**Tape-guided driverless carrier for circuit-board magazines**

**Who and why**
- An integrator is automating one customer's phone-board plant. Operators now push magazines by trolley between the lines.
- The carrier follows magnetic tape, takes one magazine and hands it to the line loaders unaided.

**Must fit**
- Magazine: 355 mm long, 320 mm wide, 565 mm high. It moves lengthwise into the loader.
- Loaders stand on either side of the aisle, with belts 400 to 700 mm above the floor.
- The carrier may stop up to 15 mm off along the aisle.
- Floor: 50 mm guide tape and 13.56 MHz tags.

**Targets**
- Payload 100 kg.
- Handover within 10 s of stopping, height change included.
- At least 0.6 m/s laden, in both directions.
- One 8-hour shift per charge at 24 V, moving half the time.
- At most 1,300 mm long, 600 mm wide and 1,200 mm high while travelling.
- At most 230 kg empty. One person must be able to push it aside when it is dead.
- Turns round in a 1,500 mm aisle.
- Copes with 8 mm dips and bumps; ground clearance at least 25 mm.

**Site and safety**
- Dry indoor floor, people on foot, static-sensitive boards.
- ISO 3691-4 for driverless trucks; ISO 13854 for crushing gaps.
- It parks between machines, so service is from its ends. The integrator's technicians need service sockets and mode switches without opening a door.

**Business**
- 60 a year.
- Works cost at most €15,000.
- The maker builds special machinery in metal. There is no budget for moulds or dies, and two fitters assemble each vehicle.

**Design reasoning**

## What one magazine asks of the vehicle

I allow 200 kg empty, so 300 kg laden.

- **Driving:** rolling at 2% takes 59 N and 0.5 m/s² takes 150 N, together 209 N.
- **Lifting:** 100 kg plus an estimated 34 kg of deck and carriage is 1,315 N.
- **Stopping:** people walk here, so stopping distance matters more than top speed. I set 0.75 m/s.

## Where the load rides, and how it turns and rises

| Choice | Taken | Weighed | Why it loses |
|---|---|---|---|
| Steering | Two driven wheels amidships, four castors | One steered wheel, fixed axle 250 mm off the middle | Sweeps a 1.74 m circle; the aisle is 1.5 m |
| Load place | Bay between two towers, over the drive axle | Bay at one end of a 1,300 mm vehicle | The load sits about 370 mm off the axle and shifts some 460 N between castor rows at each handover |
| Lift | Mast in the rear tower, two forks into the bay | Scissor under the deck, 420 mm arms, 60 mm high when closed | Starts at 1,315 × cot 8.2° = 9.1 kN; the mast needs 1.3 kN |
| Lift screw | Ball screw 20 × 10 | Trapezoidal 20 × 4, self-locking | 160 mm/s needs 40 rev/s, which rubs at 2.3 m/s |

The bay is 420 mm long and open to both sides. Each tower is 300 mm deep. The front one holds battery and controls, the rear one the mast. The vehicle turns about its own middle in a 1.27 m circle.

## Keeping both tyres pressed on an uneven floor

With six wheels, rigid drive wheels would hang free over a dip. Each drive unit therefore swings on a trailing arm, with its pivot 210 mm ahead of the axle and 50 mm above the floor. It moves 3°, or 11 mm each way.

- The spring gives 9.9 N/mm × 34 mm = 337 N. Its lever adds 337 × 330/210 = 530 N at the wheel. The unit's weight brings that to about 620 N.
- In an 8 mm dip 424 N remains. On an 8 mm bump it is 816 N, so both wheels carry 1,632 N of the empty 1,962 N and the castors still bear load.
- Braking forwards unloads each wheel by 50/210 = 0.24 of its tyre force. Both arms trail, so both sides change alike.

**Drive torque.** The need is 209/2 × 0.075 = 7.8 N·m a wheel. A 0.64 N·m motor through a 30:1 gearbox at 90% gives 17.3 N·m. The right-angle gearbox lets the motor lie along the vehicle. The two 6204 bearings stand 29 mm apart with the tyre 36 mm outside them, so the outer one carries 816 × 65/29 = 1.8 kN.

**Stopping.** At a friction of 0.5 the tyres give 554 N, or 1.85 m/s². With 0.1 s of reaction that is 0.23 m, and 0.30 m with both wheels in a dip. The scanners' stop field is 400 mm.

## Lifting beside the load

A single-stage mast under the 1,040 mm roof has room for 450 mm of stroke between 20 mm rubber buffers on the bare frame. An overrun could squash that rubber flat and leave nothing of the 25 mm a finger needs. Each buffer therefore stands on a 25 mm steel seat, the lower one 50 mm off the middle, clear of the screw brake. That leaves 400 mm of stroke, and the belts reach 380 to 780 mm.

- **Motor:** 1.27 N·m through a 3:1 belt and the screw at 85% gives 2.03 kN, against 1.3 kN.
- **Holding:** a ball screw runs back. The load turns it with 1,315 × 0.010/2π = 2.1 N·m, so a 4 N·m spring brake sits on the screw itself. If the belt breaks, this brake still stops the load.
- **Rails:** 1,315 N at 0.25 m is 330 N·m. Runners 170 mm apart take about 1 kN each, plus 0.6 kN sideways at handover, light work for size 20, usually rated above 10 kN.
- **Forks:** as the magazine leaves, its centre passes 73 mm beyond one fork. That 30 × 50 × 4 tube then carries about 1.35 kN at 222 mm, or roughly 50 MPa.
- **Fingers:** the forks stop 55 mm above the bay cover. A shield riding with the deck closes the fork slots above it.

## Passing the magazine across

Two antistatic belts slide on polyethylene strips. At a friction of 0.25, 981 N needs 245 N, or 7.6 N·m at the drums' 31 mm radius; the gearmotor gives 9.6. The side fences stand 326 mm apart and flare to 356, so they catch a 320 mm magazine 18 mm off line. Sprung solenoid pins keep it aboard.

As the magazine leaves, its centre reaches x = 213 mm while a castor may stand at 165. The tipping moment is 981 × 0.048 = 47 N·m, against 324 N·m from the empty vehicle.

## A frame without tooling

The cost aim and the lack of dies decide the structure: cut plate and stock tube, welded, under folded sheet. Posts, chords, struts and head tubes share one 30 × 30 × 2 section. A moulded shell would need the tools the brief excludes.

If the whole 2,943 N sat midway between castors 780 mm apart, the two 40 × 40 × 3 base rails alone would see 574 N·m, about 70 MPa.

| Pieces | Material | Process | What it asks of the shape |
|---|---|---|---|
| Skins, doors, walls, covers | DC01, mostly 1.5 mm | Laser, brake, rolled bends | Flat blanks, openings clear of bends |
| Base, posts, mast, forks | S235 | Laser or saw, drill, weld | Square cuts |
| Rail pads, carriage back, thrust seat | S235 | Milled after welding | Stock to remove, open cutter paths |
| Swing arms, conveyor cheeks, jack blocks | S235, zinc plated | Laser or saw, bend, drill | Plate and bar thicknesses |
| Axles, pivot pins, axle and thrust housings, wheel cores, conveyor shafts | C45 | Turned, keyways cut | A housing's seat and face in one set-up |
| Spacers, end washers, hinge pins, spring rods | 11SMnPb30 | Turned | Plain steps |
| Pivot, nut and bearing blocks, foot housing, drums, belt beds | 6061-T6 | Milled, turned or sawn | Bores from one side or in one pass |
| Pivot bushes | Phosphor bronze | Turned | Flange takes side load |
| Bumper carriers, fences, nameplate | Stainless 304 | Saw or laser | Wear faces without paint |
| Battery tray, straps, backplate | DX51D | Laser, brake | No coating step |
| Wear strips | HDPE | Sawn | Sunk screw heads |

Motors, gearboxes, rails, screw, castors, scanners, light curtains and switchgear are bought.

## Current, stopping and leads

A 24 V, 50 Ah battery feeds a 63 A breaker. A contactor then feeds the motors, and a stabiliser feeds the logic. Stop buttons, bumper edges and scanners cut all drives. So does a coded magnetic switch on the rear door, in series with the rear stop button: a hand needs 100 mm, and the lift leaves it less. A light curtain across each mouth of the bay cuts only lift and wheels, so the conveyor can pass a magazine through it.

Cables run in ducts, along the base plate and up the mast. An energy chain of 20 links serves the deck.

## Building it and reaching into it

1. Weld, drill and coat the frame; set its rivet nuts.
2. Fit castors, floor sensors and the bench-built drive units.
3. Fit bay cover, wired backplate, battery and front bay wall.
4. Fit the complete mast, then the rear bay wall.
5. Bring the conveyor in from the side, over the light curtains.
6. Slide the tower shells on from the ends and shim them; add bumpers and skirts.

Each end has a service door. The battery, 252 mm high with its handle, leaves through a 302 mm opening. Service sockets and mode switches sit on the outside of the control door. A pull handle behind the rear door opens both wheel brakes.

## Check against the brief

| Target | Verdict |
|---|---|
| Magazine size | Met: 326 mm between fences for 320, 362 mm between pins for 355, open above |
| 100 kg payload | Met by calculation in drive (7.8 of 17.3 N·m), lift (1.3 of 2.03 kN) and conveyor (7.6 of 9.6 N·m). Fatigue of the fork welds isn't shown and must be worked out |
| Loaders at 400–700 mm, either side | Met: 380–780 mm, open both sides |
| 15 mm stopping error | Met when receiving: 18 mm. Delivery relies on the loader's own lead-in, whose width the buyer must give; to be tested |
| Tape and tags | Met: a tape sensor at each end, one tag reader |
| Handover in 10 s | Met by calculation: 2.5 s lift, 2.8 s conveyor, about 1.5 s for ramps and pins |
| 0.6 m/s both ways | Met: 0.75 m/s, a scanner at each end |
| 8 h at 24 V | To be tested: 1,200 Wh against an estimated 105 W × 8 h = 840 Wh |
| Size | Met: 1,164 × 524 × 1,087 mm over bumpers, screw heads and beacons |
| 230 kg | Estimated 200 kg; to be weighed |
| Pushed by one person | To be tested: about 60 N laden, plus gearbox drag |
| 1,500 mm aisle | Met: 1,270 mm |
| 8 mm unevenness | Met for wheel travel: 11 mm each way. Missed by the castors when starting backwards, laden, at a sharp 8 mm step: a pair needs 0.785 × 852 = 669 N, the tyres give 554 N. Larger castors, and room for them, must be found; crossing at speed: to be tested |
| 25 mm clearance | Met: 30 mm, apart from the earthing strap |
| Static safety | To be tested: antistatic belts and a drag strap, but the path crosses greased bearings; if its resistance is too high, shaft brushes and an earth lead to the deck must bridge them |
| ISO 13854 | Missed at the roof: raised over 250 mm, the slot shield stands above it and comes down 3.5 mm from its edge, where no curtain reaches. A telescoping shield must replace it. Met by calculation at the ends of the lift's travel: at the nominal stops 45 mm stays free at the slot ends and over the base plate, and 53 mm under the forks. With 20 mm of rubber squashed flat, 25 and 33 mm remain. A hand needs 100 mm, so the light curtains at the bay and the switch on the rear door cut the lift |
| ISO 3691-4 | Missed so far: the conveyor runs on while a light curtain is broken. Nothing senses people beside the vehicle as it turns; that needs side sensors. The rest is to be tested |
| Service from the ends, outside sockets | Missed in part: battery, controls and lift belt are reached from the ends and the sockets are outside, but conveyor, wheels and shell screws need side access. Question to the buyer, to be answered before release: may the carrier be rolled out from between the machines for that work? |
| €15,000 | Not costed; stock tube, folded sheet and bought drives serve it. Parts and hours are still to be priced |
| 60 a year, two fitters, no dies | No dies needed; assembly time per vehicle isn't worked out yet |

**Trade-offs I accept**
- The bumper edges protect only at the 0.1 m/s docking speed. Above that the scanners must act.
- The conveyor has no brake or encoder; pins and sensors hold and find the magazine.
- A raised magazine reaches 1,345 mm, so the lift runs only at a standstill.

**What I don't accept**
- The conveyor keeps running while a curtain is broken, at 0.16 m/s, and can catch a hand. Before release a broken curtain must stop it too, except for the magazine itself. Still to be worked out: two separate signals that only a magazine gives, and their way from the deck to the safety relay, whose 20 inputs are all taken.

The model doesn't have that stop yet.

design.py (build123d, millimetres) builds the pieces and their assembly, and ends with product, the parts list, where each made piece names the folder of its shop programs. Its other words: bodies: what moves as one, the first standing still; joins: how the copies of a body hold; joints: a tree, each at 0 in the pose drawn; stops: copies that meet at the end of a range; couples: gears, screws, belts and cables; rolls: how it runs on the floor; springs: their two ends; cables: drawn only; order: each copy with the way it comes from, and how far; show: about six seconds of the product at work; along: threaded on before the wire is fixed; carries: the load of its use; yearly: how many are made in a year; spec: the ratings, loads, sizes and flows of such a product; drives: what moves each axis; tools: tool points with their payload; unit: two parts of one bought reducer or screw. Part 1 of 5:

FILE: design.py
"""Tape-guided magazine AGV: two towers on a welded base, two sprung drive wheels, four castors and a lifting belt conveyor."""

import math
from collections import defaultdict

from build123d import *


# ---------------------------------------------------------------- rivet nuts in the tubes
RIVET_NUTS = {4: (10, 6, 9), 5: (12, 7, 10), 6: (14.5, 8.5, 13)}  # length as set, thread length, head diameter
RIVET_HOLE, RIVET_HEAD = {4: 6.1, 5: 7.1, 6: 9.1}, {4: 0.8, 5: 1, 6: 1.5}
COVER_HOLE, CLINCH_HOLE = 5.5, {3: 4.2, 4: 5.4}  # the frame is drilled for its covers after welding
SHIM = (16, 1.5)  # between frame and side panels: slotted shims of 0 to 3 mm take up the scatter of both weldments

# ---------------------------------------------------------------- body
WIDTH, ROOF = 520, 1040
LENGTH, BAY = 1020, 420
SKIN, SKIN_R = 1.5, 1.5
HEM = 30  # ground clearance
KNEE, LEAN = 750, 25
KNEE_R, SHOULDER_R = 60, 40
SIDE, END, WALL = WIDTH / 2, LENGTH / 2, BAY / 2
INNER = SIDE - SKIN
SHELL_SEAM = 2.5  # between a shell and its bay wall
SHELL_DEPTH = END - WALL - SKIN - SHELL_SEAM
BAY_FLOOR = 200
BEACON_X, BEACON_Y = 172, 315
PANEL_HOLE = 22.3  # IEC 60947-5-1, 22 mm control devices
NAMEPLATE, NAMEPLATE_Z = (290, 148, 1), 285
CHARGE_SOCKET = (150, 300)
FAN_AT, SPEAKER_AT, ANTENNA_AT = (100, 950), (-100, 950), (0, 950)  # on the front bay wall
FAN, FAN_PITCH, FAN_GUARD_T, SPEAKER_PITCH, SPEAKER_T = (80, 25), 71.5, 1.6, 56, 7
HATCH_OPENING, HATCH_SCREWS = (388, 196), [(x, y) for x in (-205, 0, 205) for y in (-109, 109)]  # in the rear slope
WALL_CLIP_Z = 997  # two screws in the rear bay wall, under the beacons
WALL_FOOT, WALL_FOOT_X, WALL_FOOT_Y = 22, 80, WALL - 13

# ---------------------------------------------------------------- doors
GAP, DOOR_DEPTH, HINGE_IN = 2, 20, 11
SERVICE_DOOR, SERVICE_Z, SERVICE_LATCH = (458, 298), 562, (180, 0)
CONTROL_DOOR, CONTROL_UP, CONTROL_LATCH = (428, 236), 150, (0, -79)
DOOR_SWING = 99
LUG, LUG_GAP = (24, 19, 3), 2
HINGE_D, HINGE_GRIP = 6, SKIN + LUG_GAP + LUG[2] + 0.8
FRICTION_D, FRICTION_SQUARE = 12, 8
CLAMP_GAP = 0.5  # under the clamps of latches and screen, so that their screws draw them tight
KEEPER_LENGTH, KEEPER_OUT, KEEPER_LAP = 120, 4, 12
DOOR_SWITCH, SWITCH, SWITCH_PITCH, SWITCH_GAP = (60, 131), (36, 26, 13), 22, 4  # on the rear door, with the air between switch and magnet
SWITCH_BACK = -(2 * SKIN + 2 * SWITCH[2] + SWITCH_GAP)
LATCH, LATCH_BODY, LATCH_DEPTH, SPINDLE_X, LATCH_SCREWS = (88, 28), (78, 22), 16, 20, (-28, -4)
CAM_REACH, CAM_T, CAM_SQUARE, CAM_Z = 45, 3, 8, -(DOOR_DEPTH + SKIN + 0.5)
BUTTONS = {"Green": (-165, 54), "Red": (-107, 54), "Amber": (-165, -25), "Black": (-107, -25)}
LEGEND = (30, 24, 0.8)  # width, height over the button's centre, thickness
SCREEN_AT, BEZEL, SCREEN_BODY, GLASS, SCREEN_SCREW = (0, 22), (138, 86, 5), (130, 78, 32), (96, 55), 40
PORT_AT, PORT_PLATE, PORT_PITCH, PORT_SCREW, PORT_D = (105, 12), (46, 104), 24, 19, 16
BREAKER_AT, BREAKER_NOSE, BREAKER_SCREWS = (162, 12), (18, 45), (34, 20)

# ---------------------------------------------------------------- scanner and bumper
SCANNER, SCANNER_Z, SCANNER_BASE, SCANNER_WINDOW, SCANNER_PITCH = 54, 108, 47, 23, 36
SCANNER_OUT = SCANNER / 2 + 3
SCANNER_SCREWS, SCANNER_SCREW_Z, BRACKET_T = (72, 60), 148, 4
SCANNER_CABLE_Z, SCANNER_CABLE_WAY = SCANNER_Z + 19, 12
CARRIER, CARRIER_LENGTH, CARRIER_Z = (40, 35, 2), 516, 50
CARRIER_SCREWS, EDGE_SCREWS = (-200, -90, 90, 200), (-230, -140, -45, 45, 140, 230)
EDGE_RAIL, EDGE_DEPTH, EDGE_LENGTH = (13, 28), 18, 510
EDGE_CABLE_UP, EDGE_SLEEVE = 3, (10, 88)

# ---------------------------------------------------------------- welded base and tower frames
PLATE_Z, PLATE_T, PLATE_END = 100, 6, END - 8
FLOOR, FRAME_HALF = PLATE_Z + PLATE_T, INNER - SHIM[1] - RIVET_HEAD[4]
RAIL, RAIL_X = (40, 40, 3), 35
END_TUBE, END_TUBE_LENGTH = (40, 60, 3), 510
RAIL_LENGTH = LENGTH - 2 * (SKIN + RIVET_HEAD[6] + END_TUBE[0])
OUTRIGGER_Y, OUTRIGGER_LENGTH = 265, 200
POST, POST_TOP, STUB_TOP = (30, 30, 2), 1030, 310
POST_X, POST_Y, STUB_Y = FRAME_HALF - POST[0] / 2, WALL + SKIN + RIVET_HEAD[4] + POST[1] / 2, END - 27
POST_HOLES = (285, 560, 835, 1010)
HEAD_Z, WASHER_T = 890, 1  # underside of the mast head, and the M5 washers that shim it
HEAD_TUBE_Z = HEAD_Z - WASHER_T - POST[1] / 2
CHORD_Z, STRUT_Y = BAY_FLOOR - SKIN - RIVET_HEAD[4] - POST[1] / 2, 105
SKIRT_SCREWS, COVER_SCREWS = (-170, 0, 170), (-140, 140)
CASTOR_X, CASTOR_Y, CASTOR_HOLES = 190, 390, (72, 50)
CASTOR_R, CASTOR_W, CASTOR_TRAIL, CASTOR_T = 37.5, 30, 25, 4
TAPE_Y, TAG_Y, SENSOR_PAD, TAPE_SENSOR, TAG_READER = 415, -335, (100, 30, 4), (180, 30, 25), (100, 70, 25)
PAD_Z = PLATE_Z - RAIL[1] - RIVET_HEAD[5]
FLOOR_HOLES, CABLE_WAY = ((0, -288), (0, 440)), 24  # cable ways down between the rails

# ---------------------------------------------------------------- drive unit, with x across the vehicle and the origin on the axle
WHEEL_R, WHEEL_W, WHEEL_X, CORE_R, HUB_LENGTH = 75, 40, 210, 60, 30
WHEEL_FACE = WHEEL_X - WHEEL_W / 2
AXLE_D, AXLE_COLLAR, BEARING_OD, BEARING_W, SPACER_LENGTH = 20, 25, 47, 14, 15  # two 6204-2RS
ARM_X, ARM_T, PILOT_D, BOLT_CIRCLE = 133, 10, 56, 70
STACK_X = ARM_X + ARM_T / 2
STACK, STACK_FLOAT = 2 * BEARING_W + SPACER_LENGTH, 0.4  # the gearbox locates the axle; the outer rings may float
HOUSING_D, HOUSING_FLANGE, HOUSING_FLANGE_T, HOUSING_LIP, HOUSING_MOUTH = 58, 84, 8, 3, 41
GEARBOX, GEARBOX_NECK, GEARBOX_RATIO = (64, 70), 80, 30
GEARBOX_X = ARM_X - GEARBOX[0] / 2
HOLLOW_X = ARM_X - GEARBOX[0] - 2
AXLE_X, AXLE_END = HOLLOW_X + 0.5, WHEEL_FACE + HUB_LENGTH - 0.5
AXLE_KEYS = ((100, 40), (WHEEL_FACE + HUB_LENGTH / 2, 22))  # middle and length, DIN 6885 A 6 x 6
END_WASHER = (30, 6)
# Both arms trail, on low pivots: a tyre force F changes either wheel's load by 0.24 F, and both alike.
PIVOT_Y, PIVOT_Z, PIVOT_D, PIVOT_COLLAR, PIVOT_SPIGOT = -210, 50, 20, (32, 4), (16, 2.5)
PIVOT_DROP, PIVOT_EYE = WHEEL_R - PIVOT_Z, 20
BUSH, BUSH_FLANGE = (26, 20), (32, 2)
PIVOT_BLOCK, PIVOT_SCREWS = (76, 60, 70), (52, 42)
PIVOT_BLOCK_X = ARM_X + ARM_T + PIVOT_COLLAR[1] + BUSH_FLANGE[1] + PIVOT_BLOCK[0] / 2
PIVOT_JOURNAL = PIVOT_BLOCK[0] + 2 * BUSH_FLANGE[1] + 0.4
SWING = 3  # 11 mm each way at the axle
SPRING_X, SPRING_Y, SHELF, SHELF_SLOT = 163, 120, (40, 36, 8), (16, 12)
SPRING_D, SPRING_WIRE, SPRING_COILS, SPRING_FREE = 32, 4, 12, 137  # 9.9 N/mm: 337 N, which puts 620 N on the wheel
BRIDGE, BRIDGE_T = (88, 40, 80), 4
BRIDGE_UNDER = FLOOR + BRIDGE[2] - BRIDGE_T - WHEEL_R
SPRING_LENGTH = BRIDGE_UNDER - SHELF[2] / 2
ROD_D, ROD_THREAD, SLEEVE_D = 10, 14, 20
DROOP = round(SHELF[2] / 2 + (SPRING_Y - PIVOT_Y + 8) * math.tan(math.radians(SWING)) + 0.05, 1)
BUMP = round(SHELF[2] / 2 + (SPRING_Y - PIVOT_Y + SLEEVE_D / 2) * math.tan(math.radians(SWING)) + 0.05, 1)
MOTOR_FLANGE, MOTOR_FLANGE_T, MOTOR_PILOT, MOTOR_D, MOTOR_SHAFT = 60, 8, 50, 58, (14, 30)  # 60 mm servo flange, four holes on 70
WHEEL_MOTOR, LIFT_MOTOR, BRAKE_LENGTH, ENCODER_LENGTH = 90, 115, 36, 22
RELEASE_YOKE = (36, 56, 3)  # hand release of a wheel brake
DRIVE_WINDOW = ((58, -240), (147, -240), (147, -88), (SIDE + 10, -88), (SIDE + 10, 88), (187, 88), (187, 152), (128, 152), (128, 46), (58, 46))  # open to the side for the wheel

# ---------------------------------------------------------------- lift
STROKE, FINGER = 400, 25  # ISO 13854: what closes on a finger stops 25 mm short, even with a buffer squashed flat
MAST, MAST_R, MAST_X, MAST_FACE, MAST_PLATE_T = (40, 60, 5), 7.5, 90, 262, 10
RAIL_PAD, RAIL_SEAT = (25, 10), 7.5  # flat bar, and what is left of it under the rail
MAST_FRONT = MAST_FACE + RAIL_SEAT
MAST_BACK, MAST_FOOT_Z = MAST_FRONT + MAST[1], FLOOR + MAST_PLATE_T
FOOT_SCREWS, HEAD_SCREW_X = ((132, 298), (-132, 298), (85, 362), (-85, 362)), 54
GUIDE, GUIDE_LENGTH, GUIDE_Z, GUIDE_PITCH, GUIDE_HOLES, GUIDE_SINK = (20, 17.5), 760, 122, 60, 13, 8.5  # size 20 profile rail
RUNNER, RUNNER_HOLES, RUNNER_Z = (44, 30, 77), (32, 36), (200, 370)
BUFFER, BUFFER_STUD, BUFFER_X, TOP_BUFFER_Z = (30, 20), 18, -50, HEAD_TUBE_Z - POST[1] / 2 - FINGER  # the lower one stands beside the screw brake
CARRIAGE_T, CARRIAGE_Z, CARRIAGE_HALF = 10, (FLOOR + FINGER + BUFFER[1], TOP_BUFFER_Z - BUFFER[1] - STROKE), 116
CARRIAGE_BACK = MAST_FACE - RUNNER[1]
CARRIAGE_FACE = CARRIAGE_BACK - CARRIAGE_T
FORK, FORK_X, FORK_Z, FORK_TIP, FORK_HOLE_Y = (30, 50, 4), 140, 280, -204, 60
EAR_X, EAR_Z = 185, (BAY_FLOOR + FINGER + BUFFER[1], 335)  # only these two ears of the carriage pass behind the fork slots
FORK_SLOT, FORK_SLOT_TOP = FORK[0] + 10, EAR_Z[1] + STROKE + FINGER + BUFFER[1]
SHIELD, SHIELD_Y, SHIELD_FOOT, SHIELD_TOP = (336, 12), WALL - 3.5, 22.5, FORK_SLOT_TOP + 10  # rides with the deck and shuts the slots above it
SCREW_Y, SCREW_D, SCREW_LEAD = 275, 20, 10
NUT_BLOCK, NUT_Z, NUT_D, NUT_FLANGE, NUT_CIRCLE, NUT_SCREWS = (64, 75, 40), 255, 36, (58, 10), 47, (44, 22)
JOURNAL, SMALL_OD, SMALL_W, SMALL_FLOAT = 15, 32, 9, 0.5  # 6002-2RS and 7002 bearings
THRUST_D, THRUST_H, THRUST_CIRCLE, THRUST_MOUTH, HEAD_SLOT, HEAD_BACK = 60, 23, 47, 26, 24, 62
THRUST_SEAT = (63, 0.5)  # milled across the underside of the head after welding
ALIGN_HOLE = 7  # for M5: each bearing of the screw floats 1 mm all round, and is tightened with the nut run up to it
FOOT_HUB, FOOT_FLANGE_T, FOOT_SPIGOT, FOOT_CIRCLE, FOOT_HEAD_ROOM = (56, 12), 8, (40, 2), 44, 14
SCREW_BRAKE, BRAKE_CIRCLE, BRAKE_SEAT, BRAKE_KEY = (75, 36), 66, 17, 20  # 4 N m, against 2.1 N m from the loaded deck
BRAKE_Z = MAST_FOOT_Z + FOOT_HUB[1] + FOOT_FLANGE_T
LIFT_TEETH, LIFT_CENTRES, LIFT_BELT_Z, LIFT_BELT_W = (60, 20), 164.4, 921, 15  # belt 535-5M-15
LIMIT_Z, LIMIT_X, LIMIT_SCREWS, LIMIT_T = (170, 800), 17, (24, 44), 2
LIMIT_Y, LIMIT_GAP, LIMIT_LENGTH, SENSOR_HOLE = 4, 2, 51, 12.4
LIMIT_NOSE = LIMIT_Y + RUNNER[1] - LIMIT_GAP
GUARD_X, GUARD_W, GUARD_POSTS, GUARD_H = (-62, 202), 110, ((80, 0), (120, 0)), 45
CURTAIN, CURTAIN_Z, CURTAIN_BEAM_X, CURTAIN_SINK = (26, 13, 650), BAY_FLOOR + 4, 255, 2.5  # across both mouths of the bay, outside the deck
CURTAIN_PLUG = (210, CURTAIN_Z + 12)
CLIP_X, CLIP_Z, CLIP_D, CLIP_TAB = -8, (300, 600), 17, 16  # hold the cables that rise behind the right mast post
CHAIN_END, CHAIN_WAY, CHAIN_R, CHAIN_Y, CHAIN_Z, CHAIN_PITCH = (36, 23, 40), (25, 15), 48, 270, 345, 20  # energy chain, standing behind the left fork
CHAIN_FIXED = (CHAIN_Y + 2 * CHAIN_R, CHAIN_Z + STROKE / 2)
CHAIN_LINKS = math.ceil((STROKE / 2 + math.pi * CHAIN_R) / CHAIN_PITCH) + 2  # two links are slack
CHAIN_FOOT_X, CHAIN_FOOT_Z, CHAIN_T = 174, (270, 320), 2
RELEASE, RELEASE_Z, RELEASE_AXIS, RELEASE_STROKE = (28, 30, 80), (CLIP_Z[1] - 40, CLIP_Z[1]), (-5, 20), 20  # behind the rear door

# ---------------------------------------------------------------- conveyor
DECK = 380  # top of the belts with the lift down
BELT_T, BELT_W, BELT_Y = 2, 25, 145
DRUM_R, DRUM_W, DRUM_RIM, DRUM_FLANGE = 31, 31, 1.5, 2.5
SHAFT_X, SHAFT_Z, SHAFT_D, SHAFT_KEY = 213, DECK - BELT_T - DRUM_R, 18, 22
CHEEK_Y, CHEEK_T, CHEEK_HALF, CHEEK_TOP, CHEEK_SCREW_Y = 168, 5, 247, DECK + 26, 193
CHEEK_STEP, CHEEK_MOUTH = (185, DECK - 4), SMALL_OD + 1  # its ends lie under the belts' top; it draws off over the bearings for a belt change
FORK_TOP, FORK_HOLE = FORK_Z + FORK[1] / 2, 7
DECK_UNDER, DECK_FLOOR_T, DECK_FLOOR_HALF, DECK_FLOOR_SCREW_X, DECK_WAY_X = FORK_TOP + RIVET_HEAD[6], 3, 215, 60, -88
CHEEK_OUT, CHEEK_Z = CHEEK_Y + CHEEK_T, DECK_UNDER + DECK_FLOOR_T
BLOCK, BLOCK_SCREWS, BLOCK_MOUTH, BLOCK_SEAT = (56, 52, 14), (34, 40), 24, SMALL_W + 2 * SMALL_FLOAT
LIFT_SLIDE, DECK_SLIDE = (7, 1), (4, 1)  # a motor slides in to take its toothed belt, and out to tighten it
BELT_TAKE_UP = 10  # travel of the idler
JACK, JACK_X, JACK_PITCH = (12, 40, 16), 172, 26
BED, BED_SCREWS, STRIP, STRIP_SCREWS, SUNK = (346, 50, 20), (-100, 0, 100), (30, 6), (-150, 150), 0.5
BED_TOP = DECK - BELT_T - STRIP[1]
BED_EDGE_Y, DECK_HALF, DECK_SCREW_X, DECK_T = 123.5, 128, 162, 2.5
FENCE_T, FENCE_H, FENCE_SCREWS = 5, 24, (-165, 0, 165)  # 326 between them, for a 320 mm magazine
FENCE_Z, FLARE_X, FLARE, FLARE_R = CHEEK_TOP - FENCE_H / 2, 190, 15, 7  # the mouth is 356 wide and catches 18 mm each way
GEARMOTOR_X, GEARMOTOR_FACE, GEARMOTOR_Z, GEARMOTOR_LENGTH, GEARMOTOR_LEAD, GEARMOTOR_SHAFT = 104.5, -40, (CHEEK_Z + BED_TOP) / 2, 130, (36, 115), 45
MOTOR_PLATE = (100, 62, DECK_FLOOR_T)
DECK_TEETH, DECK_BELT_Y, DECK_BELT_W = (27, 22), -61, 25  # belt 25 AT5/340: its teeth bear 860 N; the gearmotor pulls 470, at its peak 700
STOP_PIN_X, STOP_PIN_Y, STOP_STROKE, STOP_NECK = 186, 50, 20, 6.5
EYES, EYE_PITCH, EYE_DEPTH = ((-160, -20), (0, -80), (160, 20)), 26, 20
DOCK_EYE, DOCK_DEPTH = (-104, DECK - 55), 16  # one in each end of the deck cover finds the station's reflector
PULLEY_PLAY, PULLEY_HUB, TOOTH_PITCH = 2, 10, 5  # HTD 5M and AT5

# ---------------------------------------------------------------- electrics
BACKPLATE_T, BACKPLATE_HALF, BACKPLATE_Z = 2, 254, (265, 855)
BACKPLATE_Y = -(POST_Y + POST[1] / 2 + RIVET_HEAD[4] + BACKPLATE_T)
DIN_Z, DIN_LENGTH, DIN_SCREWS, DIN_H = 780, 376, (-170, 0, 170), 80  # EN 60715, 35 x 7.5
DIN_UNITS = {"Fuse holder": (-166, 36, 62), "Charge relay": (-138, 18, 66), "Supply terminals": (-108, 40, 48), "Contactor": (-64, 45, 78), "Precharge relay": (-31, 18, 66),
             "Motor terminals": (6, 54, 58), "Brake chopper": (49, 30, 90), "Stabiliser": (85, 40, 80), "Safety relay": (129, 45, 80), "Radio": (168, 30, 72)}  # place, width, depth
DRIVER, DRIVER_PITCH = (86, 116, 34), 130
DRIVERS = {"left": (-115, 420), "right": (0, 420), "lift": (115, 420), "conveyor": (-115, 620)}
BOARD, BOARD_AT, BOARD_CORNERS, BOARD_MIDDLE, STANDOFF = (160, 100, 1.6), (60, 620), (150, 90), 60, 12
PLUGS = {"supply": (-60, 41), "safety": (-43, 41), "radio": (-24, 41), "screen": (-5, 41), "buttons": (17, 41), "ports": (41, 41),
         "drivers": (-58, -41), "tape": (-38, -41), "tag": (-18, -41), "scanner": (2, -41), "rear": (22, -41), "deck": (42, -41),
         "fan": (72, 30), "sounder": (72, 10), "left beacon": (72, -10), "right beacon": (72, -30)}  # on the control board
DUCT, DUCT_X, DUCT_Z, DUCT_SCREWS = (40, 50, 420), 203, 530, (-150, 150)
BATTERY, BATTERY_Y, TRAY_T, TRAY_SCREW_X, STRAP_W, STRAP_OFF = (260, 160, 210), -CASTOR_Y, 2, 148, 24, 55
BATTERY_PLUG, BATTERY_PLUG_X, BATTERY_PLUG_GRIP = (48, 36, 20), -100, 0.04
FOAM, FOAM_X = (20, 150, 3), 110  # 4 mm foam, squeezed by a quarter under the battery
IO_BOARD, IO_SCREWS, IO_SPACER, REAR_IO, DECK_IO = (80, 60, BOARD[2]), (72, 52), 10, (95, 440), (-55, 50)
IO_PLUGS = {"bus": (-22, 23), "through": (-3, 23), "scanner": (18, 23), "in 1": (-24, -23), "in 2": (-11, -23), "in 3": (2, -23), "out 1": (14, -23), "out 2": (25, -23)}

CLEARANCE = {3: 3.4, 4: 4.5, 5: 5.5, 6: 6.6, 8: 9}
PITCH = {3: 0.5, 4: 0.7, 5: 0.8, 6: 1, 8: 1.25}
KEYS = {12: (4, 2.5, 1.8), 14: (5, 3, 2.3), 17: (5, 3, 2.3), 18: (6, 3.5, 2.8), 20: (6, 3.5, 2.8)}  # DIN 6885: width, depth in shaft and hub
SLIP, TIGHT = 0.02, 0.01

X, Y, Z = Vector(1, 0, 0), Vector(0, 1, 0), Vector(0, 0, 1)
UP, DOWN = (Align.CENTER, Align.CENTER, Align.MIN), (Align.CENTER, Align.CENTER, Align.MAX)
CUT = Mode.SUBTRACT


# ================================================================ features and sketches
def seat(point, normal, x_dir=None):
    """A place whose z points along normal."""
    normal = Vector(normal)
    return Location(Plane(origin=Vector(point), z_dir=normal, x_dir=x_dir or (Y if abs(normal.X) > 0.9 else X)))


def grid(pitch, centre=(0, 0)):
    return [(centre[0] + i * pitch[0] / 2, centre[1] + j * pitch[1] / 2) for i in (-1, 1) for j in (-1, 1)]


def circle4(d):
    return grid((d / math.sqrt(2),) * 2)


def at_z(points, z):
    return [(*p, z) for p in points]


def holes(points, normal, d, depth):
    """Holes that enter at points, in a face with that outward normal."""
    with Locations(*[seat(p, normal) for p in points]):
        Cylinder(d / 2, depth, align=DOWN, mode=CUT)


def blind_taps(points, normal, d, depth):
    """Threads of that depth, with the tap drill three pitches deeper."""
    core, deep = round(d - PITCH[d], 1) / 2, depth + 3 * PITCH[d]
    holes(points, normal, d, depth)
    holes(points, normal, 2 * core, deep)
    with Locations(*[seat(Vector(p) - Vector(normal) * deep, normal) for p in points]):
        Cone(0, core, core / math.tan(math.radians(59)), align=DOWN, mode=CUT)


def countersinks(points, normal, d, depth, sunk=0):
    """Seats for ISO 10642 heads."""
    holes(points, normal, CLEARANCE[d], depth)
    with Locations(*[seat(p, normal) for p in points]):
        Cone(0, 1.12 * d + sunk, 1.12 * d + sunk, align=DOWN, mode=CUT)


def block(x, y, z, mode=Mode.ADD):
    """A box between the given limits."""
    with Locations((min(x), min(y), min(z))):
        Box(abs(x[1] - x[0]), abs(y[1] - y[0]), abs(z[1] - z[0]), align=(Align.MIN,) * 3, mode=mode)


def boss(d, z0, z1, at=(0, 0), mode=Mode.ADD):
    with Locations((*at, min(z0, z1))):
        Cylinder(d / 2, abs(z1 - z0), align=UP, mode=mode)


def slots(places, length, width, depth):
    """Round-ended slots along x of each place, down from it."""
    with BuildSketch(*[Plane(p) for p in places]) as slot:
        SlotOverall(length, width)
    extrude(slot.sketch, amount=-depth, mode=CUT)


def turned(profile):
    """The half section of a round piece, as (diameter, z)."""
    with BuildSketch(Plane.XZ) as section:
        Polygon(*[(d / 2, z) for d, z in profile], align=None)
    return section.sketch


def box_section(size, plane):
    w, h, wall = size
    with BuildSketch(plane) as section:
        RectangleRounded(w, h, 2 * wall)
        RectangleRounded(w - 2 * wall, h - 2 * wall, wall, mode=CUT)
    return section.sketch


def beside(points, t):
    """The line that runs t to the left of points."""
    ways = [(Vector(b) - Vector(a)).normalized() for a, b in zip(points, points[1:])]
    lefts = [Z.cross(w) for w in (ways[0], *ways, ways[-1])]
    return [tuple(Vector(p) + (a + b) * (t / (1 + a.dot(b))))[:2] for p, a, b in zip(points, lefts, lefts[1:])]


def rounded_outline(corners, radii, plane=Plane.XY):
    """A polygon; radii gives the radius at each corner that has one."""
    with BuildSketch(plane) as outline:
        twice_area = sum(a[0] * b[1] - a[1] * b[0] for a, b in zip(corners, [*corners[1:], corners[0]]))
        Polygon(*(corners if twice_area > 0 else corners[::-1]), align=None)
        for corner, radius in zip(corners, radii):
            if radius:
                fillet(outline.vertices().sort_by_distance((*corner, 0))[0], radius)
    return outline.sketch


def bent(points, t, radii, plane):
    """The section of a bent sheet. The metal lies left of points; radii are the inside ones."""
    other = beside(points, t)
    turns_left = [(Vector(b) - Vector(a)).cross(Vector(c) - Vector(b)).Z > 0 for a, b, c in zip(points, points[1:], points[2:])]
    here = [0, *(r + t * left for r, left in zip(radii, turns_left)), 0]
    there = [0, *(r + t * (not left) for r, left in zip(radii, turns_left)), 0]
    return rounded_outline([*points, *other[::-1]], here + there[::-1], plane)


def channel(width, depth, t, plane):
    """A U whose back lies at 0 and whose legs hang down."""
    return bent([(width / 2, -depth), (width / 2, 0), (-width / 2, 0), (-width / 2, -depth)], t, [t, t], plane)


def wrapped(x0, r0, x1, r1):
    """Two circles on the x axis and what lies between their tangents."""
    c = (r0 - r1) / (x1 - x0)
    s = math.sqrt(1 - c * c)
    a, b = (x0 + r0 * c, r0 * s), (x1 + r1 * c, r1 * s)
    with BuildSketch() as shape:
        with BuildLine():
            ThreePointArc(a, (x0 - r0, 0), (a[0], -a[1]))
            Line((a[0], -a[1]), (b[0], -b[1]))
            ThreePointArc((b[0], -b[1]), (x1 + r1, 0), b)
            Line(b, a)
        make_face()
    return shape.sketch


def hub_keyway(bore, z0, z1):
    width, _, depth = KEYS[bore]
    block((0, bore / 2 + depth), (-width / 2, width / 2), (z0, z1), CUT)


def key_floor(d):
    return d / 2 - KEYS[d][1]


def key_top(d):
    return key_floor(d) + KEYS[d][0]


def shaft_keyway(d, middle, length):
    slots([seat((d / 2 + 1, 0, middle), X, Z)], length, KEYS[d][0], KEYS[d][1] + 1)


def fitted_key(d, z0, z1):
    """The key that comes in a bought shaft."""
    block((0, key_top(d)), (-KEYS[d][0] / 2, KEYS[d][0] / 2), (z0, z1))


FACE = seat((0, 0, 0), -Y)  # the upright face of a skin
SLOPE = seat((0, 0, KNEE), (0, -math.cos(math.radians(LEAN)), math.sin(math.radians(LEAN))))
SERVICE_PLACE, CONTROL_PLACE = FACE * Pos(0, SERVICE_Z), SLOPE * Pos(0, CONTROL_UP)
SKIN_LINE = [(SHELL_DEPTH, ROOF), ((ROOF - KNEE) * math.tan(math.radians(LEAN)), ROOF), (0, KNEE), (0, HEM)]
SIDE_SCREWS = [(END - STUB_Y, POST_HOLES[0]), *((END - POST_Y, z) for z in POST_HOLES)]
ROOF_FITTINGS = [(x, END - BEACON_Y, ROOF) for x in (-BEACON_X, 0, BEACON_X)]
PORTS = [(0, (1.5 - k) * PORT_PITCH) for k in range(4)]
PORT_SCREWS = grid((2 * PORT_SCREW, 3 * PORT_PITCH))
CASTORS = grid((2 * CASTOR_X, 2 * CASTOR_Y))
TRAY_SCREWS = grid((2 * TRAY_SCREW_X, 2 * STRAP_OFF))
GUIDE_SCREWS = [(GUIDE_LENGTH - (GUIDE_HOLES - 1) * GUIDE_PITCH) / 2 + k * GUIDE_PITCH for k in range(GUIDE_HOLES)]
RUNNERS = [(x, z) for x in (-MAST_X, MAST_X) for z in RUNNER_Z]
BACKPLATE_SCREWS = [(x, z) for x in (-POST_X, POST_X) for z in POST_HOLES[:3]]
WALL_SCREWS = [(x, z) for x in (-POST_X, POST_X) for z in POST_HOLES]
FORK_SCREWS, DECK_FLOOR_SCREWS = grid((2 * FORK_X, 2 * CHEEK_SCREW_Y)), grid((2 * DECK_FLOOR_SCREW_X, 2 * CHEEK_SCREW_Y))
FLOOR_SENSORS = (("Tape sensor", -TAPE_Y), ("Tape sensor", TAPE_Y), ("Tag reader", TAG_Y))


def both_ends(points):
    """Points of one half of the vehicle, and the same turned half round."""
    return [*points, *((-x, -y) for x, y in points)]


def both_sides(points):
    """Points on the right, and their mirror images."""
    return [*points, *((-x, y) for x, y in points[::-1])]


def pair(centre, pitch, along=0):
    """Two points about centre, along x (0) or y (1)."""
    return [(centre[0] + k * pitch / 2 * (1 - along), centre[1] + k * pitch / 2 * along) for k in (-1, 1)]


def board_screws(centre=(0, 0)):
    return grid(BOARD_CORNERS, centre) + pair(centre, BOARD_MIDDLE, 1)


# ================================================================ shells, doors and covers
def tower_skin(front):
    with BuildPart() as skin:
        extrude(bent(SKIN_LINE, SKIN, [SHOULDER_R, KNEE_R], Plane.YZ), amount=SIDE, both=True)
        for place, (w, h) in ((SERVICE_PLACE, SERVICE_DOOR), (CONTROL_PLACE, CONTROL_DOOR if front else HATCH_OPENING)):
            with BuildSketch(Plane(place)):
                RectangleRounded(w + 2 * GAP, h + 2 * GAP, 1)
            extrude(amount=-SKIN, mode=CUT)
        with BuildSketch(Plane(FACE)):
            with Locations((0, SCANNER_Z + 11)):
                RectangleRounded(SCANNER - 4, 32, 2)
            with Locations(*grid(SCANNER_SCREWS, (0, SCANNER_SCREW_Z))):
                Circle(CLEARANCE[4] / 2)
            with Locations(*[(x, CARRIER_Z) for x in CARRIER_SCREWS]):
                Circle(CLEARANCE[6] / 2)
            with Locations((0, CARRIER_Z + EDGE_CABLE_UP)):
                Circle(EDGE_SLEEVE[0] / 2 + 1)
            if not front:
                with Locations(CHARGE_SOCKET):
                    Circle(PANEL_HOLE / 2)
        extrude(amount=-SKIN, mode=CUT)
        if not front:
            with Locations(*[CONTROL_PLACE * Pos(x, y) for x, y in HATCH_SCREWS]):
                Cylinder(CLINCH_HOLE[4] / 2, SKIN, align=DOWN, mode=CUT)
        holes(ROOF_FITTINGS, Z, PANEL_HOLE, SKIN)
    return skin.part


def make_front_skin():
    return tower_skin(True)


def make_rear_skin():
    return tower_skin(False)


def make_rear_hatch():
    # Vents the lift motor, and gives access to its belt
    with BuildPart() as hatch:
        with BuildSketch():
            RectangleRounded(*CONTROL_DOOR, 3)
        extrude(amount=SKIN)
        holes(at_z(HATCH_SCREWS, SKIN), Z, CLEARANCE[4], SKIN)
        slots([Pos(x, y, SKIN) for x in (-100, 0, 100) for y in range(-30, 31, 15)], 80, 5, SKIN)
    return hatch.part


def make_tower_side():
    with BuildPart() as side:
        extrude(rounded_outline([*beside(SKIN_LINE, SKIN), (SHELL_DEPTH, HEM)], [0, SHOULDER_R, KNEE_R, 0, 0]), amount=SKIN)
        holes(at_z(SIDE_SCREWS, SKIN), Z, COVER_HOLE, SKIN)
    return side.part


def bay_wall(front):
    """Its origin lies under the face toward the bay, which looks along +y."""
    with BuildPart() as wall:
        extrude(bent([(-SKIN, ROOF), (-SKIN, BAY_FLOOR), (WALL_FOOT, BAY_FLOOR)], SKIN, [SKIN_R], Plane.YZ), amount=SIDE, both=True)
        holes([(x, 0, z) for x, z in WALL_SCREWS], Y, COVER_HOLE, SKIN)
        holes([(x, WALL - WALL_FOOT_Y, BAY_FLOOR + SKIN) for x in (-WALL_FOOT_X, WALL_FOOT_X)], Z, CLEARANCE[4], SKIN)
        if front:
            holes([(x, 0, z) for x, z in grid((FAN_PITCH,) * 2, FAN_AT) + grid((SPEAKER_PITCH,) * 2, SPEAKER_AT)], Y, CLEARANCE[4], SKIN)
            holes([(ANTENNA_AT[0], 0, ANTENNA_AT[1])], Y, PANEL_HOLE, SKIN)
            slots([seat((FAN_AT[0], 0, FAN_AT[1] + dz), Y) for dz in range(-27, 28, 9)], 62, 6, SKIN)
            slots([seat((SPEAKER_AT[0], 0, SPEAKER_AT[1] + dz), Y) for dz in range(-16, 17, 8)], 42, 4, SKIN)
        else:
            for x in (-FORK_X, FORK_X):
                block((x - FORK_SLOT / 2, x + FORK_SLOT / 2), (-SKIN, WALL_FOOT), (BAY_FLOOR, FORK_SLOT_TOP), CUT)
            holes([(x, 0, WALL_CLIP_Z) for x in (-BEACON_X, BEACON_X)], Y, CLEARANCE[4], SKIN)
        holes([(x, 0, z) for x, z in both_sides([CURTAIN_PLUG])], Y, SCANNER_CABLE_WAY, SKIN)
    return wall.part


def make_front_bay_wall():
    return bay_wall(True)


def make_rear_bay_wall():
    return bay_wall(False)


def make_bay_cover():
    with BuildPart() as cover:
        Box(WIDTH, BAY + 2 * SKIN, SKIN, align=DOWN)
        holes([(x, y, 0) for x in (-POST_X, POST_X) for y in COVER_SCREWS], Z, COVER_HOLE, SKIN)
        holes(at_z(grid((2 * WALL_FOOT_X, 2 * WALL_FOOT_Y)), 0), Z, CLINCH_HOLE[4], SKIN)
    return cover.part


def make_skirt():
    with BuildPart() as skirt:
        extrude(bent([(-16, HEM), (0, HEM), (0, BAY_FLOOR - SKIN)], SKIN, [SKIN_R], Plane.XZ), amount=WALL + 0.5, both=True)
        holes([(0, y, CHORD_Z) for y in SKIRT_SCREWS], X, COVER_HOLE, SKIN)
    return skirt.part


def door_pan(size, latch):
    """A door with four return flanges and the cut-out for its latch."""
    (w, h), corner = size, SKIN + SKIN_R
    extrude(channel(w, DOOR_DEPTH, SKIN, Plane.XZ), amount=h / 2 - corner, both=True)
    extrude(channel(h, DOOR_DEPTH, SKIN, Plane.YZ), amount=w / 2 - corner, both=True)
    slots([latch], LATCH_BODY[0] + 0.6, LATCH_BODY[1] + 0.6, SKIN)


def make_service_door():
    w, h = SERVICE_DOOR
    with BuildPart() as door:
        door_pan(SERVICE_DOOR, Pos(*SERVICE_LATCH) * Rot(0, 0, 90))
        holes([(HINGE_IN - w / 2, h / 2, -HINGE_IN)], Y, HINGE_D + 0.2, h)
    return door.part


def make_rear_service_door():
    """Drilled for the magnet of the door switch."""
    with BuildPart() as door:
        add(make_service_door())
        holes(at_z(pair(DOOR_SWITCH, SWITCH_PITCH), 0), Z, CLEARANCE[4], SKIN)
    return door.part


def make_control_door():
    w, h = CONTROL_DOOR
    with BuildPart() as door:
        door_pan(CONTROL_DOOR, Pos(*CONTROL_LATCH))
        with BuildSketch():
            with Locations(*BUTTONS.values()):
                Circle(PANEL_HOLE / 2)
            with Locations(SCREEN_AT):
                Rectangle(SCREEN_BODY[0] + 1, SCREEN_BODY[1] + 1)
            with Locations(PORT_AT):
                RectangleRounded(26, PORT_PLATE[1] - 8, 3)
                with Locations(*PORT_SCREWS):
                    Circle(CLINCH_HOLE[3] / 2)
            with Locations(BREAKER_AT):
                Rectangle(BREAKER_NOSE[0] + 0.6, BREAKER_NOSE[1] + 0.6)
                with Locations(*grid(BREAKER_SCREWS)):
                    Circle(CLEARANCE[3] / 2)
        extrude(amount=-SKIN, mode=CUT)
        with Locations((0, h / 2 - HINGE_IN, -HINGE_IN)):
            Box(w, FRICTION_SQUARE + 0.1, FRICTION_SQUARE + 0.1, mode=CUT)
    return door.part


def lug(bore):
    """Its origin is on the hinge line; the edge at +y is welded to the skin."""
    w, h, t = LUG
    edge = HINGE_IN - SKIN
    with BuildPart() as part:
        extrude(rounded_outline([(-w / 2, edge - h), (w / 2, edge - h), (w / 2, edge), (-w / 2, edge)], [5, 5, 0, 0]), amount=t)
        holes([(0, 0, t)], Z, bore, t)
    return part.part


def make_hinge_lug():
    return lug(HINGE_D + 0.2)


def make_pivot_lug():
    return lug(FRICTION_D)


HINGE_PIN = [(0, -2), (10, -2), (10, 0), (HINGE_D, 0), (HINGE_D, HINGE_GRIP), (4, HINGE_GRIP), (4, HINGE_GRIP + 0.8), (HINGE_D, HINGE_GRIP + 0.8),
             (HINGE_D, HINGE_GRIP + 2.5), (HINGE_D - 1, HINGE_GRIP + 3), (0, HINGE_GRIP + 3)]  # groove for a DIN 6799 clip


def make_hinge_pin():
    with BuildPart() as pin:
        revolve(turned(HINGE_PIN), Axis.Z)
    return pin.part


def make_door_keeper():
    """Stops the door and takes the latch cam behind it. Its origin is on the edge of the opening, which lies toward +y."""
    back = -(DOOR_DEPTH + SKIN)
    with BuildPart() as keeper:
        extrude(bent([(-KEEPER_OUT - SKIN, -SKIN), (-KEEPER_OUT - SKIN, back), (GAP + KEEPER_LAP, back)], SKIN, [SKIN_R], Plane.YZ), amount=KEEPER_LENGTH / 2, both=True)
    return keeper.part


def make_switch_bracket():
    """Holds the door switch behind the rear door. Its origin is on the edge of the opening, which lies toward +y."""
    middle = SERVICE_DOOR[1] / 2 + GAP - DOOR_SWITCH[1]
    with BuildPart() as bracket:
        section = [(-KEEPER_OUT - SKIN, -SKIN), (-KEEPER_OUT - SKIN, SWITCH_BACK), (middle + SWITCH[1] / 2, SWITCH_BACK)]
        extrude(bent(section, SKIN, [SKIN_R], Plane.YZ), amount=SWITCH[0] / 2, both=True)
        holes(at_z(pair((0, middle), SWITCH_PITCH), SWITCH_BACK), -Z, CLEARANCE[4], SKIN)
    return bracket.part


def make_latch_cam():
    with BuildPart() as cam:
        with BuildSketch():
            with Locations((0, 9 - (CAM_REACH + 9) / 2)):
                RectangleRounded(18, CAM_REACH + 9, 6)
            Rectangle(CAM_SQUARE + 0.1, CAM_SQUARE + 0.1, mode=CUT)
        extrude(amount=CAM_T)
    return cam.part


def make_latch_clamp():
    with BuildPart() as clamp:
        extrude(channel(LATCH[1] + 2, LATCH_DEPTH + CLAMP_GAP, SKIN, Plane.YZ), amount=20, both=True)
        holes(at_z(pair((0, 0), LATCH_SCREWS[1] - LATCH_SCREWS[0]), 0), Z, CLEARANCE[4], SKIN)
    return clamp.part


def make_screen_clamp():
    with BuildPart() as clamp:
        extrude(channel(SCREEN_BODY[0] + 8, SCREEN_BODY[2] + CLAMP_GAP, SKIN, Plane.XZ), amount=15, both=True)
        holes(at_z(pair((0, 0), 2 * SCREEN_SCREW), 0), Z, CLEARANCE[4], SKIN)
    return clamp.part


def make_port_plate():
    with BuildPart() as plate:
        with BuildSketch():
            RectangleRounded(*PORT_PLATE, 2)
            with Locations(*PORTS):
                Circle(PORT_D / 2 + 0.1, mode=CUT)
            with Locations(*PORT_SCREWS):
                Circle(CLEARANCE[3] / 2, mode=CUT)
        extrude(amount=SKIN)
    return plate.part


def make_nameplate():
    with BuildPart() as plate:
        with BuildSketch():
            RectangleRounded(*NAMEPLATE[:2], 1.5)
        extrude(amount=NAMEPLATE[2])
    return plate.part


def make_scanner_bracket():
    """Lies behind the skin, in its coordinates; the shelf reaches out under the scanner."""
    t, (w, h) = BRACKET_T, SCANNER_SCREWS
    top, bottom = SCANNER_SCREW_Z + h / 2 + 7, SCANNER_Z + t + 0.5
    with BuildPart() as bracket:
        extrude(bent([(-SCANNER_OUT - SCANNER / 2 + 2, SCANNER_Z - t), (SKIN + t, SCANNER_Z - t), (SKIN + t, top)], t, [t], Plane.YZ), amount=SCANNER / 2 - 3, both=True)
        block((-w / 2 - 7, w / 2 + 7), (SKIN, SKIN + t), (bottom, top))
        holes([(x, SKIN, z) for x, z in grid(SCANNER_SCREWS, (0, SCANNER_SCREW_Z))], -Y, 4, t)
        holes([(0, SKIN, SCANNER_CABLE_Z)], -Y, SCANNER_CABLE_WAY, t)
        holes(at_z(pair((0, -SCANNER_OUT), SCANNER_PITCH), SCANNER_Z), Z, CLEARANCE[4], t)
    return bracket.part


def make_bumper_carrier():
    d, _, wall = CARRIER
    with BuildPart() as carrier:
        extrude(box_section(CARRIER, Plane.YZ), amount=CARRIER_LENGTH / 2, both=True)
        holes([(x, d / 2, 0) for x in CARRIER_SCREWS], Y, CLEARANCE[6], wall)
        holes([(x, -d / 2, 0) for x in CARRIER_SCREWS], -Y, 12, wall)  # the screw and its key pass here
        holes([(x, -d / 2, 0) for x in EDGE_SCREWS], -Y, RIVET_HOLE[4], wall)
        holes([(0, -d / 2, EDGE_CABLE_UP)], -Y, EDGE_SLEEVE[0] + 0.5, d)
    return carrier.part


# ================================================================ welded base and tower frames
def make_base_plate():
    with BuildPart() as plate:
        with BuildSketch():
            RectangleRounded(2 * FRAME_HALF, 2 * PLATE_END, 3)
            with Locations(*FLOOR_HOLES):
                Circle(CABLE_WAY / 2, mode=CUT)
            with Locations(*both_sides(grid(PIVOT_SCREWS, (PIVOT_BLOCK_X, PIVOT_Y)))):
                Circle(CLEARANCE[6] / 2, mode=CUT)
            with Locations(*[(x, SCREW_Y + y) for x, y in circle4(FOOT_CIRCLE)]):
                Circle(FOOT_HEAD_ROOM / 2, mode=CUT)
        extrude(amount=PLATE_T)
        for k in (1, -1):
            extrude(rounded_outline([(k * x, y) for x, y in DRIVE_WINDOW], [6] * len(DRIVE_WINDOW)), amount=PLATE_T, mode=CUT)
        castors = [p for c in CASTORS for p in grid(CASTOR_HOLES, c)]
        tray = [(x, BATTERY_Y + y) for x, y in TRAY_SCREWS]
        holes(at_z([*castors, *tray, *FOOT_SCREWS], PLATE_T), Z, 6, PLATE_T)
        holes(at_z(grid(IO_SCREWS, REAR_IO), PLATE_T), Z, 3, PLATE_T)
    return plate.part


def make_base_rail():
    with BuildPart() as rail:
        extrude(box_section(RAIL, Plane.XZ), amount=RAIL_LENGTH / 2, both=True)
        holes([(0, y, -RAIL[1] / 2) for _, y in FLOOR_SENSORS], -Z, RIVET_HOLE[5], RAIL[2])
        holes([(0, 0, -RAIL[1] / 2)], -Z, RIVET_HOLE[5], RAIL[2])  # vent
    return rail.part


def make_end_tube():
    d, h, wall = END_TUBE
    level = CARRIER_Z - (PLATE_Z - h / 2)
    with BuildPart() as tube:
        extrude(box_section(END_TUBE, Plane.YZ), amount=END_TUBE_LENGTH / 2, both=True)
        holes([(x, -d / 2, level) for x in CARRIER_SCREWS], -Y, RIVET_HOLE[6], wall)
        holes([(0, -d / 2, level + EDGE_CABLE_UP)], -Y, EDGE_SLEEVE[0] + 0.5, d)
    return tube.part


def make_outrigger():
    with BuildPart() as tube:
        extrude(box_section(RAIL, Plane.YZ), amount=OUTRIGGER_LENGTH / 2, both=True)
        holes([(0, -RAIL[0] / 2, 0)], -Y, RIVET_HOLE[5], RAIL[2])  # vent; on one tube the earth point
    return tube.part


def make_tower_post():
    with BuildPart() as post:
        extrude(box_section(POST, Plane.XY), amount=POST_TOP - FLOOR)
        for face in (X, Y, -Y):  # one post serves all four places
            holes([face * (POST[0] / 2) + Z * (z - FLOOR) for z in POST_HOLES], face, RIVET_HOLE[4], POST[2])
    return post.part


def make_corner_post():
    with BuildPart() as post:
        extrude(box_section(POST, Plane.XY), amount=STUB_TOP - FLOOR)
        holes([(POST[0] / 2, 0, POST_HOLES[0] - FLOOR)], X, RIVET_HOLE[4], POST[2])
    return post.part


def make_head_tube():
    with BuildPart() as tube:
        extrude(box_section(POST, Plane.YZ), amount=POST_X - POST[0] / 2, both=True)
        holes(at_z(pair((0, 0), 2 * HEAD_SCREW_X), POST[1] / 2), Z, CLEARANCE[5], POST[2])
        holes(at_z(pair((0, 0), 2 * HEAD_SCREW_X), -POST[1] / 2), -Z, 10.5, POST[2])  # a sleeve passes here and bears on the upper wall
    return tube.part


def make_bay_chord():
    with BuildPart() as tube:
        extrude(box_section(POST, Plane.XZ), amount=POST_Y - POST[1] / 2, both=True)
        holes([(POST[0] / 2, y, 0) for y in SKIRT_SCREWS], X, RIVET_HOLE[4], POST[2])
        holes([(0, y, POST[1] / 2) for y in COVER_SCREWS], Z, RIVET_HOLE[4], POST[2])
    return tube.part


def make_chord_strut():
    """Ties the base plate to a chord on each side of the wheel."""
    height = CHORD_Z - POST[1] / 2 - FLOOR
    with BuildPart() as strut:
        extrude(box_section(POST, Plane.XY), amount=height)
        holes([(-POST[0] / 2, 0, height / 2)], -X, RIVET_HOLE[4], POST[2])  # vent
    return strut.part


def make_buffer_seat():
    """Square bar; it keeps a finger's room free even if the rubber on it is squashed flat."""
    with BuildPart() as part:
        Box(FINGER, FINGER, FINGER, align=UP)
        holes([(0, 0, FINGER)], Z, 6, FINGER)
    return part.part


def make_spring_bridge():
    with BuildPart() as bridge:
        extrude(channel(BRIDGE[0], BRIDGE[2], BRIDGE_T, Plane.XZ), amount=BRIDGE[1] / 2, both=True)
        holes([(0, 0, 0)], Z, 8.4, BRIDGE_T)
    return bridge.part


def make_sensor_pad():
    with BuildPart() as pad:
        with BuildSketch():
            RectangleRounded(*SENSOR_PAD[:2], 4)
            with Locations(*pair((0, 0), 2 * RAIL_X)):
                Circle(CLEARANCE[5] / 2, mode=CUT)
            Circle(6, mode=CUT)
        extrude(amount=-SENSOR_PAD[2])
    return pad.part


# ================================================================ drive unit
def make_swing_arm():
    """x runs along the vehicle, y up and z outward; the origin is on the axle."""
    pivot = Vector(PIVOT_Y, -PIVOT_DROP)
    with BuildPart() as arm:
        extrude(wrapped(-pivot.length, PIVOT_EYE, 0, HOUSING_FLANGE / 2).rotate(Axis.Z, (-pivot).get_angle(X)), amount=ARM_T)
        extrude(wrapped(0, HOUSING_FLANGE / 2, SPRING_Y + 8, 16), amount=ARM_T)
        holes([(0, 0, ARM_T)], Z, PILOT_D, ARM_T)
        holes(at_z(circle4(BOLT_CIRCLE), ARM_T), Z, CLEARANCE[5], ARM_T)
        holes([pivot + Z * ARM_T], Z, PIVOT_SPIGOT[0], PIVOT_SPIGOT[1] + 0.5)
        countersinks([pivot], -Z, 8, ARM_T)
    return arm.part


def make_left_swing_arm():
    right = make_swing_arm()
    with BuildPart() as arm:
        mirror(right, Plane.XZ)
    return arm.part


def make_spring_shelf():
    w, d, t = SHELF
    with BuildPart() as shelf:
        extrude(rounded_outline([(-w / 2, -d / 2), (w / 2, -d / 2), (w / 2, d / 2), (-w / 2, d / 2)], [0, 8, 8, 0]), amount=t / 2, both=True)
        slots([seat((0, 0, t / 2), Z, Y)], *SHELF_SLOT, t)
    return shelf.part


PIVOT_END = PIVOT_COLLAR[1] + PIVOT_JOURNAL
PIVOT_PIN = [(0, -PIVOT_SPIGOT[1]), (PIVOT_SPIGOT[0] - SLIP - 1, -PIVOT_SPIGOT[1]), (PIVOT_SPIGOT[0] - SLIP, 0.5 - PIVOT_SPIGOT[1]), (PIVOT_SPIGOT[0] - SLIP, 0),
             (PIVOT_COLLAR[0], 0), PIVOT_COLLAR, (PIVOT_D - 0.08, PIVOT_COLLAR[1]), (PIVOT_D - 0.08, PIVOT_END - 1), (PIVOT_D - 2.08, PIVOT_END), (0, PIVOT_END)]
END_THREAD = 16


def make_pivot_pin():
    with BuildPart() as pin:
        revolve(turned(PIVOT_PIN), Axis.Z)
        blind_taps([(0, 0, -PIVOT_SPIGOT[1])], -Z, 8, END_THREAD + 4)
        blind_taps([(0, 0, PIVOT_END)], Z, 6, END_THREAD)
    return pin.part


PIVOT_BUSH = [(PIVOT_D + 1.2, -BUSH_FLANGE[1]), (BUSH_FLANGE[0], -BUSH_FLANGE[1]), (BUSH_FLANGE[0], 0), (BUSH[0] + 0.04, 0), (BUSH[0] + 0.04, BUSH[1] - 1),
              (BUSH[0] - 0.96, BUSH[1]), (PIVOT_D + 1.2, BUSH[1]), (PIVOT_D, BUSH[1] - 0.6), (PIVOT_D, 0.6 - BUSH_FLANGE[1])]


def make_pivot_bush():
    with BuildPart() as bush:
        revolve(turned(PIVOT_BUSH), Axis.Z)
    return bush.part


def make_pivot_block():
    length, width, height = PIVOT_BLOCK
    top = PLATE_Z - PIVOT_Z
    with BuildPart() as part:
        block((-length / 2, length / 2), (-width / 2, width / 2), (top - height, top))
        holes([(length / 2, 0, 0)], X, BUSH[0], length)
        chamfer(part.edges().filter_by(GeomType.CIRCLE), 0.6)
        blind_taps(at_z(grid(PIVOT_SCREWS), top), Z, 6, END_THREAD)
    return part.part


SPIGOT = ARM_T / 2
AXLE_HOUSING = [(BEARING_OD + 1, 0), (PILOT_D - SLIP - 1, 0), (PILOT_D - SLIP, 0.5), (PILOT_D - SLIP, SPIGOT), (HOUSING_FLANGE, SPIGOT), (HOUSING_FLANGE, SPIGOT + HOUSING_FLANGE_T),
                (HOUSING_D, SPIGOT + HOUSING_FLANGE_T), (HOUSING_D, STACK + HOUSING_LIP - 1), (HOUSING_D - 2, STACK + HOUSING_LIP), (HOUSING_MOUTH, STACK + HOUSING_LIP),
                (HOUSING_MOUTH, STACK + STACK_FLOAT), (BEARING_OD, STACK + STACK_FLOAT), (BEARING_OD, 0.5)]


def make_axle_housing():
    with BuildPart() as housing:
        revolve(turned(AXLE_HOUSING), Axis.Z)
        holes(at_z(circle4(BOLT_CIRCLE), SPIGOT + HOUSING_FLANGE_T), Z, CLEARANCE[5], HOUSING_FLANGE_T)
    return housing.part


AXLE = [(0, AXLE_X), (AXLE_D - SLIP - 2, AXLE_X), (AXLE_D - SLIP, AXLE_X + 1), (AXLE_D - SLIP, STACK_X - 2), (AXLE_D + TIGHT, STACK_X - 1), (AXLE_D + TIGHT, STACK_X + STACK),
        (AXLE_COLLAR, STACK_X + STACK), (AXLE_COLLAR, WHEEL_FACE), (AXLE_D - SLIP, WHEEL_FACE), (AXLE_D - SLIP, AXLE_END - 1), (AXLE_D - SLIP - 2, AXLE_END), (0, AXLE_END)]

def make_axle():
    """z is measured from the middle of the vehicle."""
    with BuildPart() as axle:
        revolve(turned(AXLE), Axis.Z)
        blind_taps([(0, 0, AXLE_X)], -Z, 6, END_THREAD)
        blind_taps([(0, 0, AXLE_END)], Z, 6, END_THREAD)
        for middle, length in AXLE_KEYS:
            shaft_keyway(AXLE_D, middle, length)
    return axle.part


INNER_SPACER, OUTER_SPACER = (AXLE_D + 0.2, AXLE_COLLAR), (HOUSING_MOUTH, BEARING_OD - 0.2)


def spacer(bore, d):
    with BuildPart() as ring:
        boss(d, 0, SPACER_LENGTH)
        boss(bore, 0, SPACER_LENGTH, mode=CUT)
    return ring.part


def make_inner_spacer():
    return spacer(*INNER_SPACER)


def make_outer_spacer():
    return spacer(*OUTER_SPACER)


def make_end_washer():
    d, t = END_WASHER
    with BuildPart() as washer:
        boss(d, 0, t)
        chamfer(washer.edges().sort_by(Axis.Z)[-1], 1)
        countersinks([(0, 0, t)], Z, 6, t)
    return washer.part


CORE_RECESS = 100
WHEEL_CORE = [(AXLE_D + 1.2, 0), (2 * CORE_R - 2, 0), (2 * CORE_R, 1), (2 * CORE_R, WHEEL_W - 1), (2 * CORE_R - 2, WHEEL_W), (CORE_RECESS, WHEEL_W),
              (CORE_RECESS, HUB_LENGTH), (AXLE_D, HUB_LENGTH), (AXLE_D, 0.6)]


def make_wheel_core():
    with BuildPart() as core:
        revolve(turned(WHEEL_CORE), Axis.Z)
        hub_keyway(AXLE_D, 0, HUB_LENGTH)
    return core.part


def make_suspension_spring():
    with BuildPart() as spring:
        boss(SPRING_D, 0, SPRING_LENGTH)
        boss(SPRING_D - 2 * SPRING_WIRE, 0, SPRING_LENGTH, mode=CUT)
    return spring.part


ROD_HALF = (BRIDGE_UNDER + DROOP) / 2
ROD_END = [(ROD_D, ROD_HALF), (6.2, ROD_HALF), (6.2, ROD_HALF + 2), (8, ROD_HALF + 2), (8, ROD_HALF + ROD_THREAD - 1), (6, ROD_HALF + ROD_THREAD), (0, ROD_HALF + ROD_THREAD)]


def make_spring_rod():
    with BuildPart() as rod:
        revolve(turned([(d, -z) for d, z in ROD_END[::-1]] + ROD_END), Axis.Z)
    return rod.part


# ================================================================ lift
def make_mast_foot():
    """The origin is under the ball screw, as on the head plate."""
    t = MAST_PLATE_T
    corners = [(-148, -30), (148, -30), (148, 50), (100, 103), (-100, 103), (-148, 50)]
    with BuildPart() as foot:
        extrude(rounded_outline(corners, [8] * 6), amount=t)
        holes([(x, y - SCREW_Y, t) for x, y in FOOT_SCREWS], Z, CLEARANCE[6], t)
        holes([(0, 0, t)], Z, BLOCK_MOUTH, t)
        holes(at_z(circle4(FOOT_CIRCLE), t), Z, ALIGN_HOLE, t)
    return foot.part


def make_mast_post():
    w, d, wall = MAST
    with BuildPart() as post:
        with BuildSketch():
            RectangleRounded(w, d, MAST_R)
            RectangleRounded(w - 2 * wall, d - 2 * wall, MAST_R - wall, mode=CUT)
        extrude(amount=HEAD_Z - MAST_FOOT_Z)
        holes([(0, -d / 2, GUIDE_Z - MAST_FOOT_Z + z) for z in GUIDE_SCREWS], -Y, CLEARANCE[6], wall)  # room for the tap behind the pad
        holes([(-w / 2, y - RAIL_SEAT - d / 2, z - MAST_FOOT_Z) for y in LIMIT_SCREWS for z in LIMIT_Z], -X, 4, wall)
        holes([(CLIP_X + CLIP_TAB, d / 2, z - MAST_FOOT_Z) for z in sorted({*CLIP_Z, *RELEASE_Z})], Y, 4, wall)
    return post.part


def make_rail_pad():
    """Welded to a post. The seats and shoulders of both pads are milled in one set-up, on the welded mast."""
    w, t = RAIL_PAD
    with BuildPart() as pad:
        block((-w / 2, w / 2), (RAIL_SEAT - t, RAIL_SEAT), (0, GUIDE_LENGTH))
        block((-GUIDE[0] / 2, w / 2), (RAIL_SEAT - t, 0), (0, GUIDE_LENGTH), CUT)
        holes([(0, 0, z) for z in GUIDE_SCREWS], -Y, 5, RAIL_SEAT)
    return pad.part
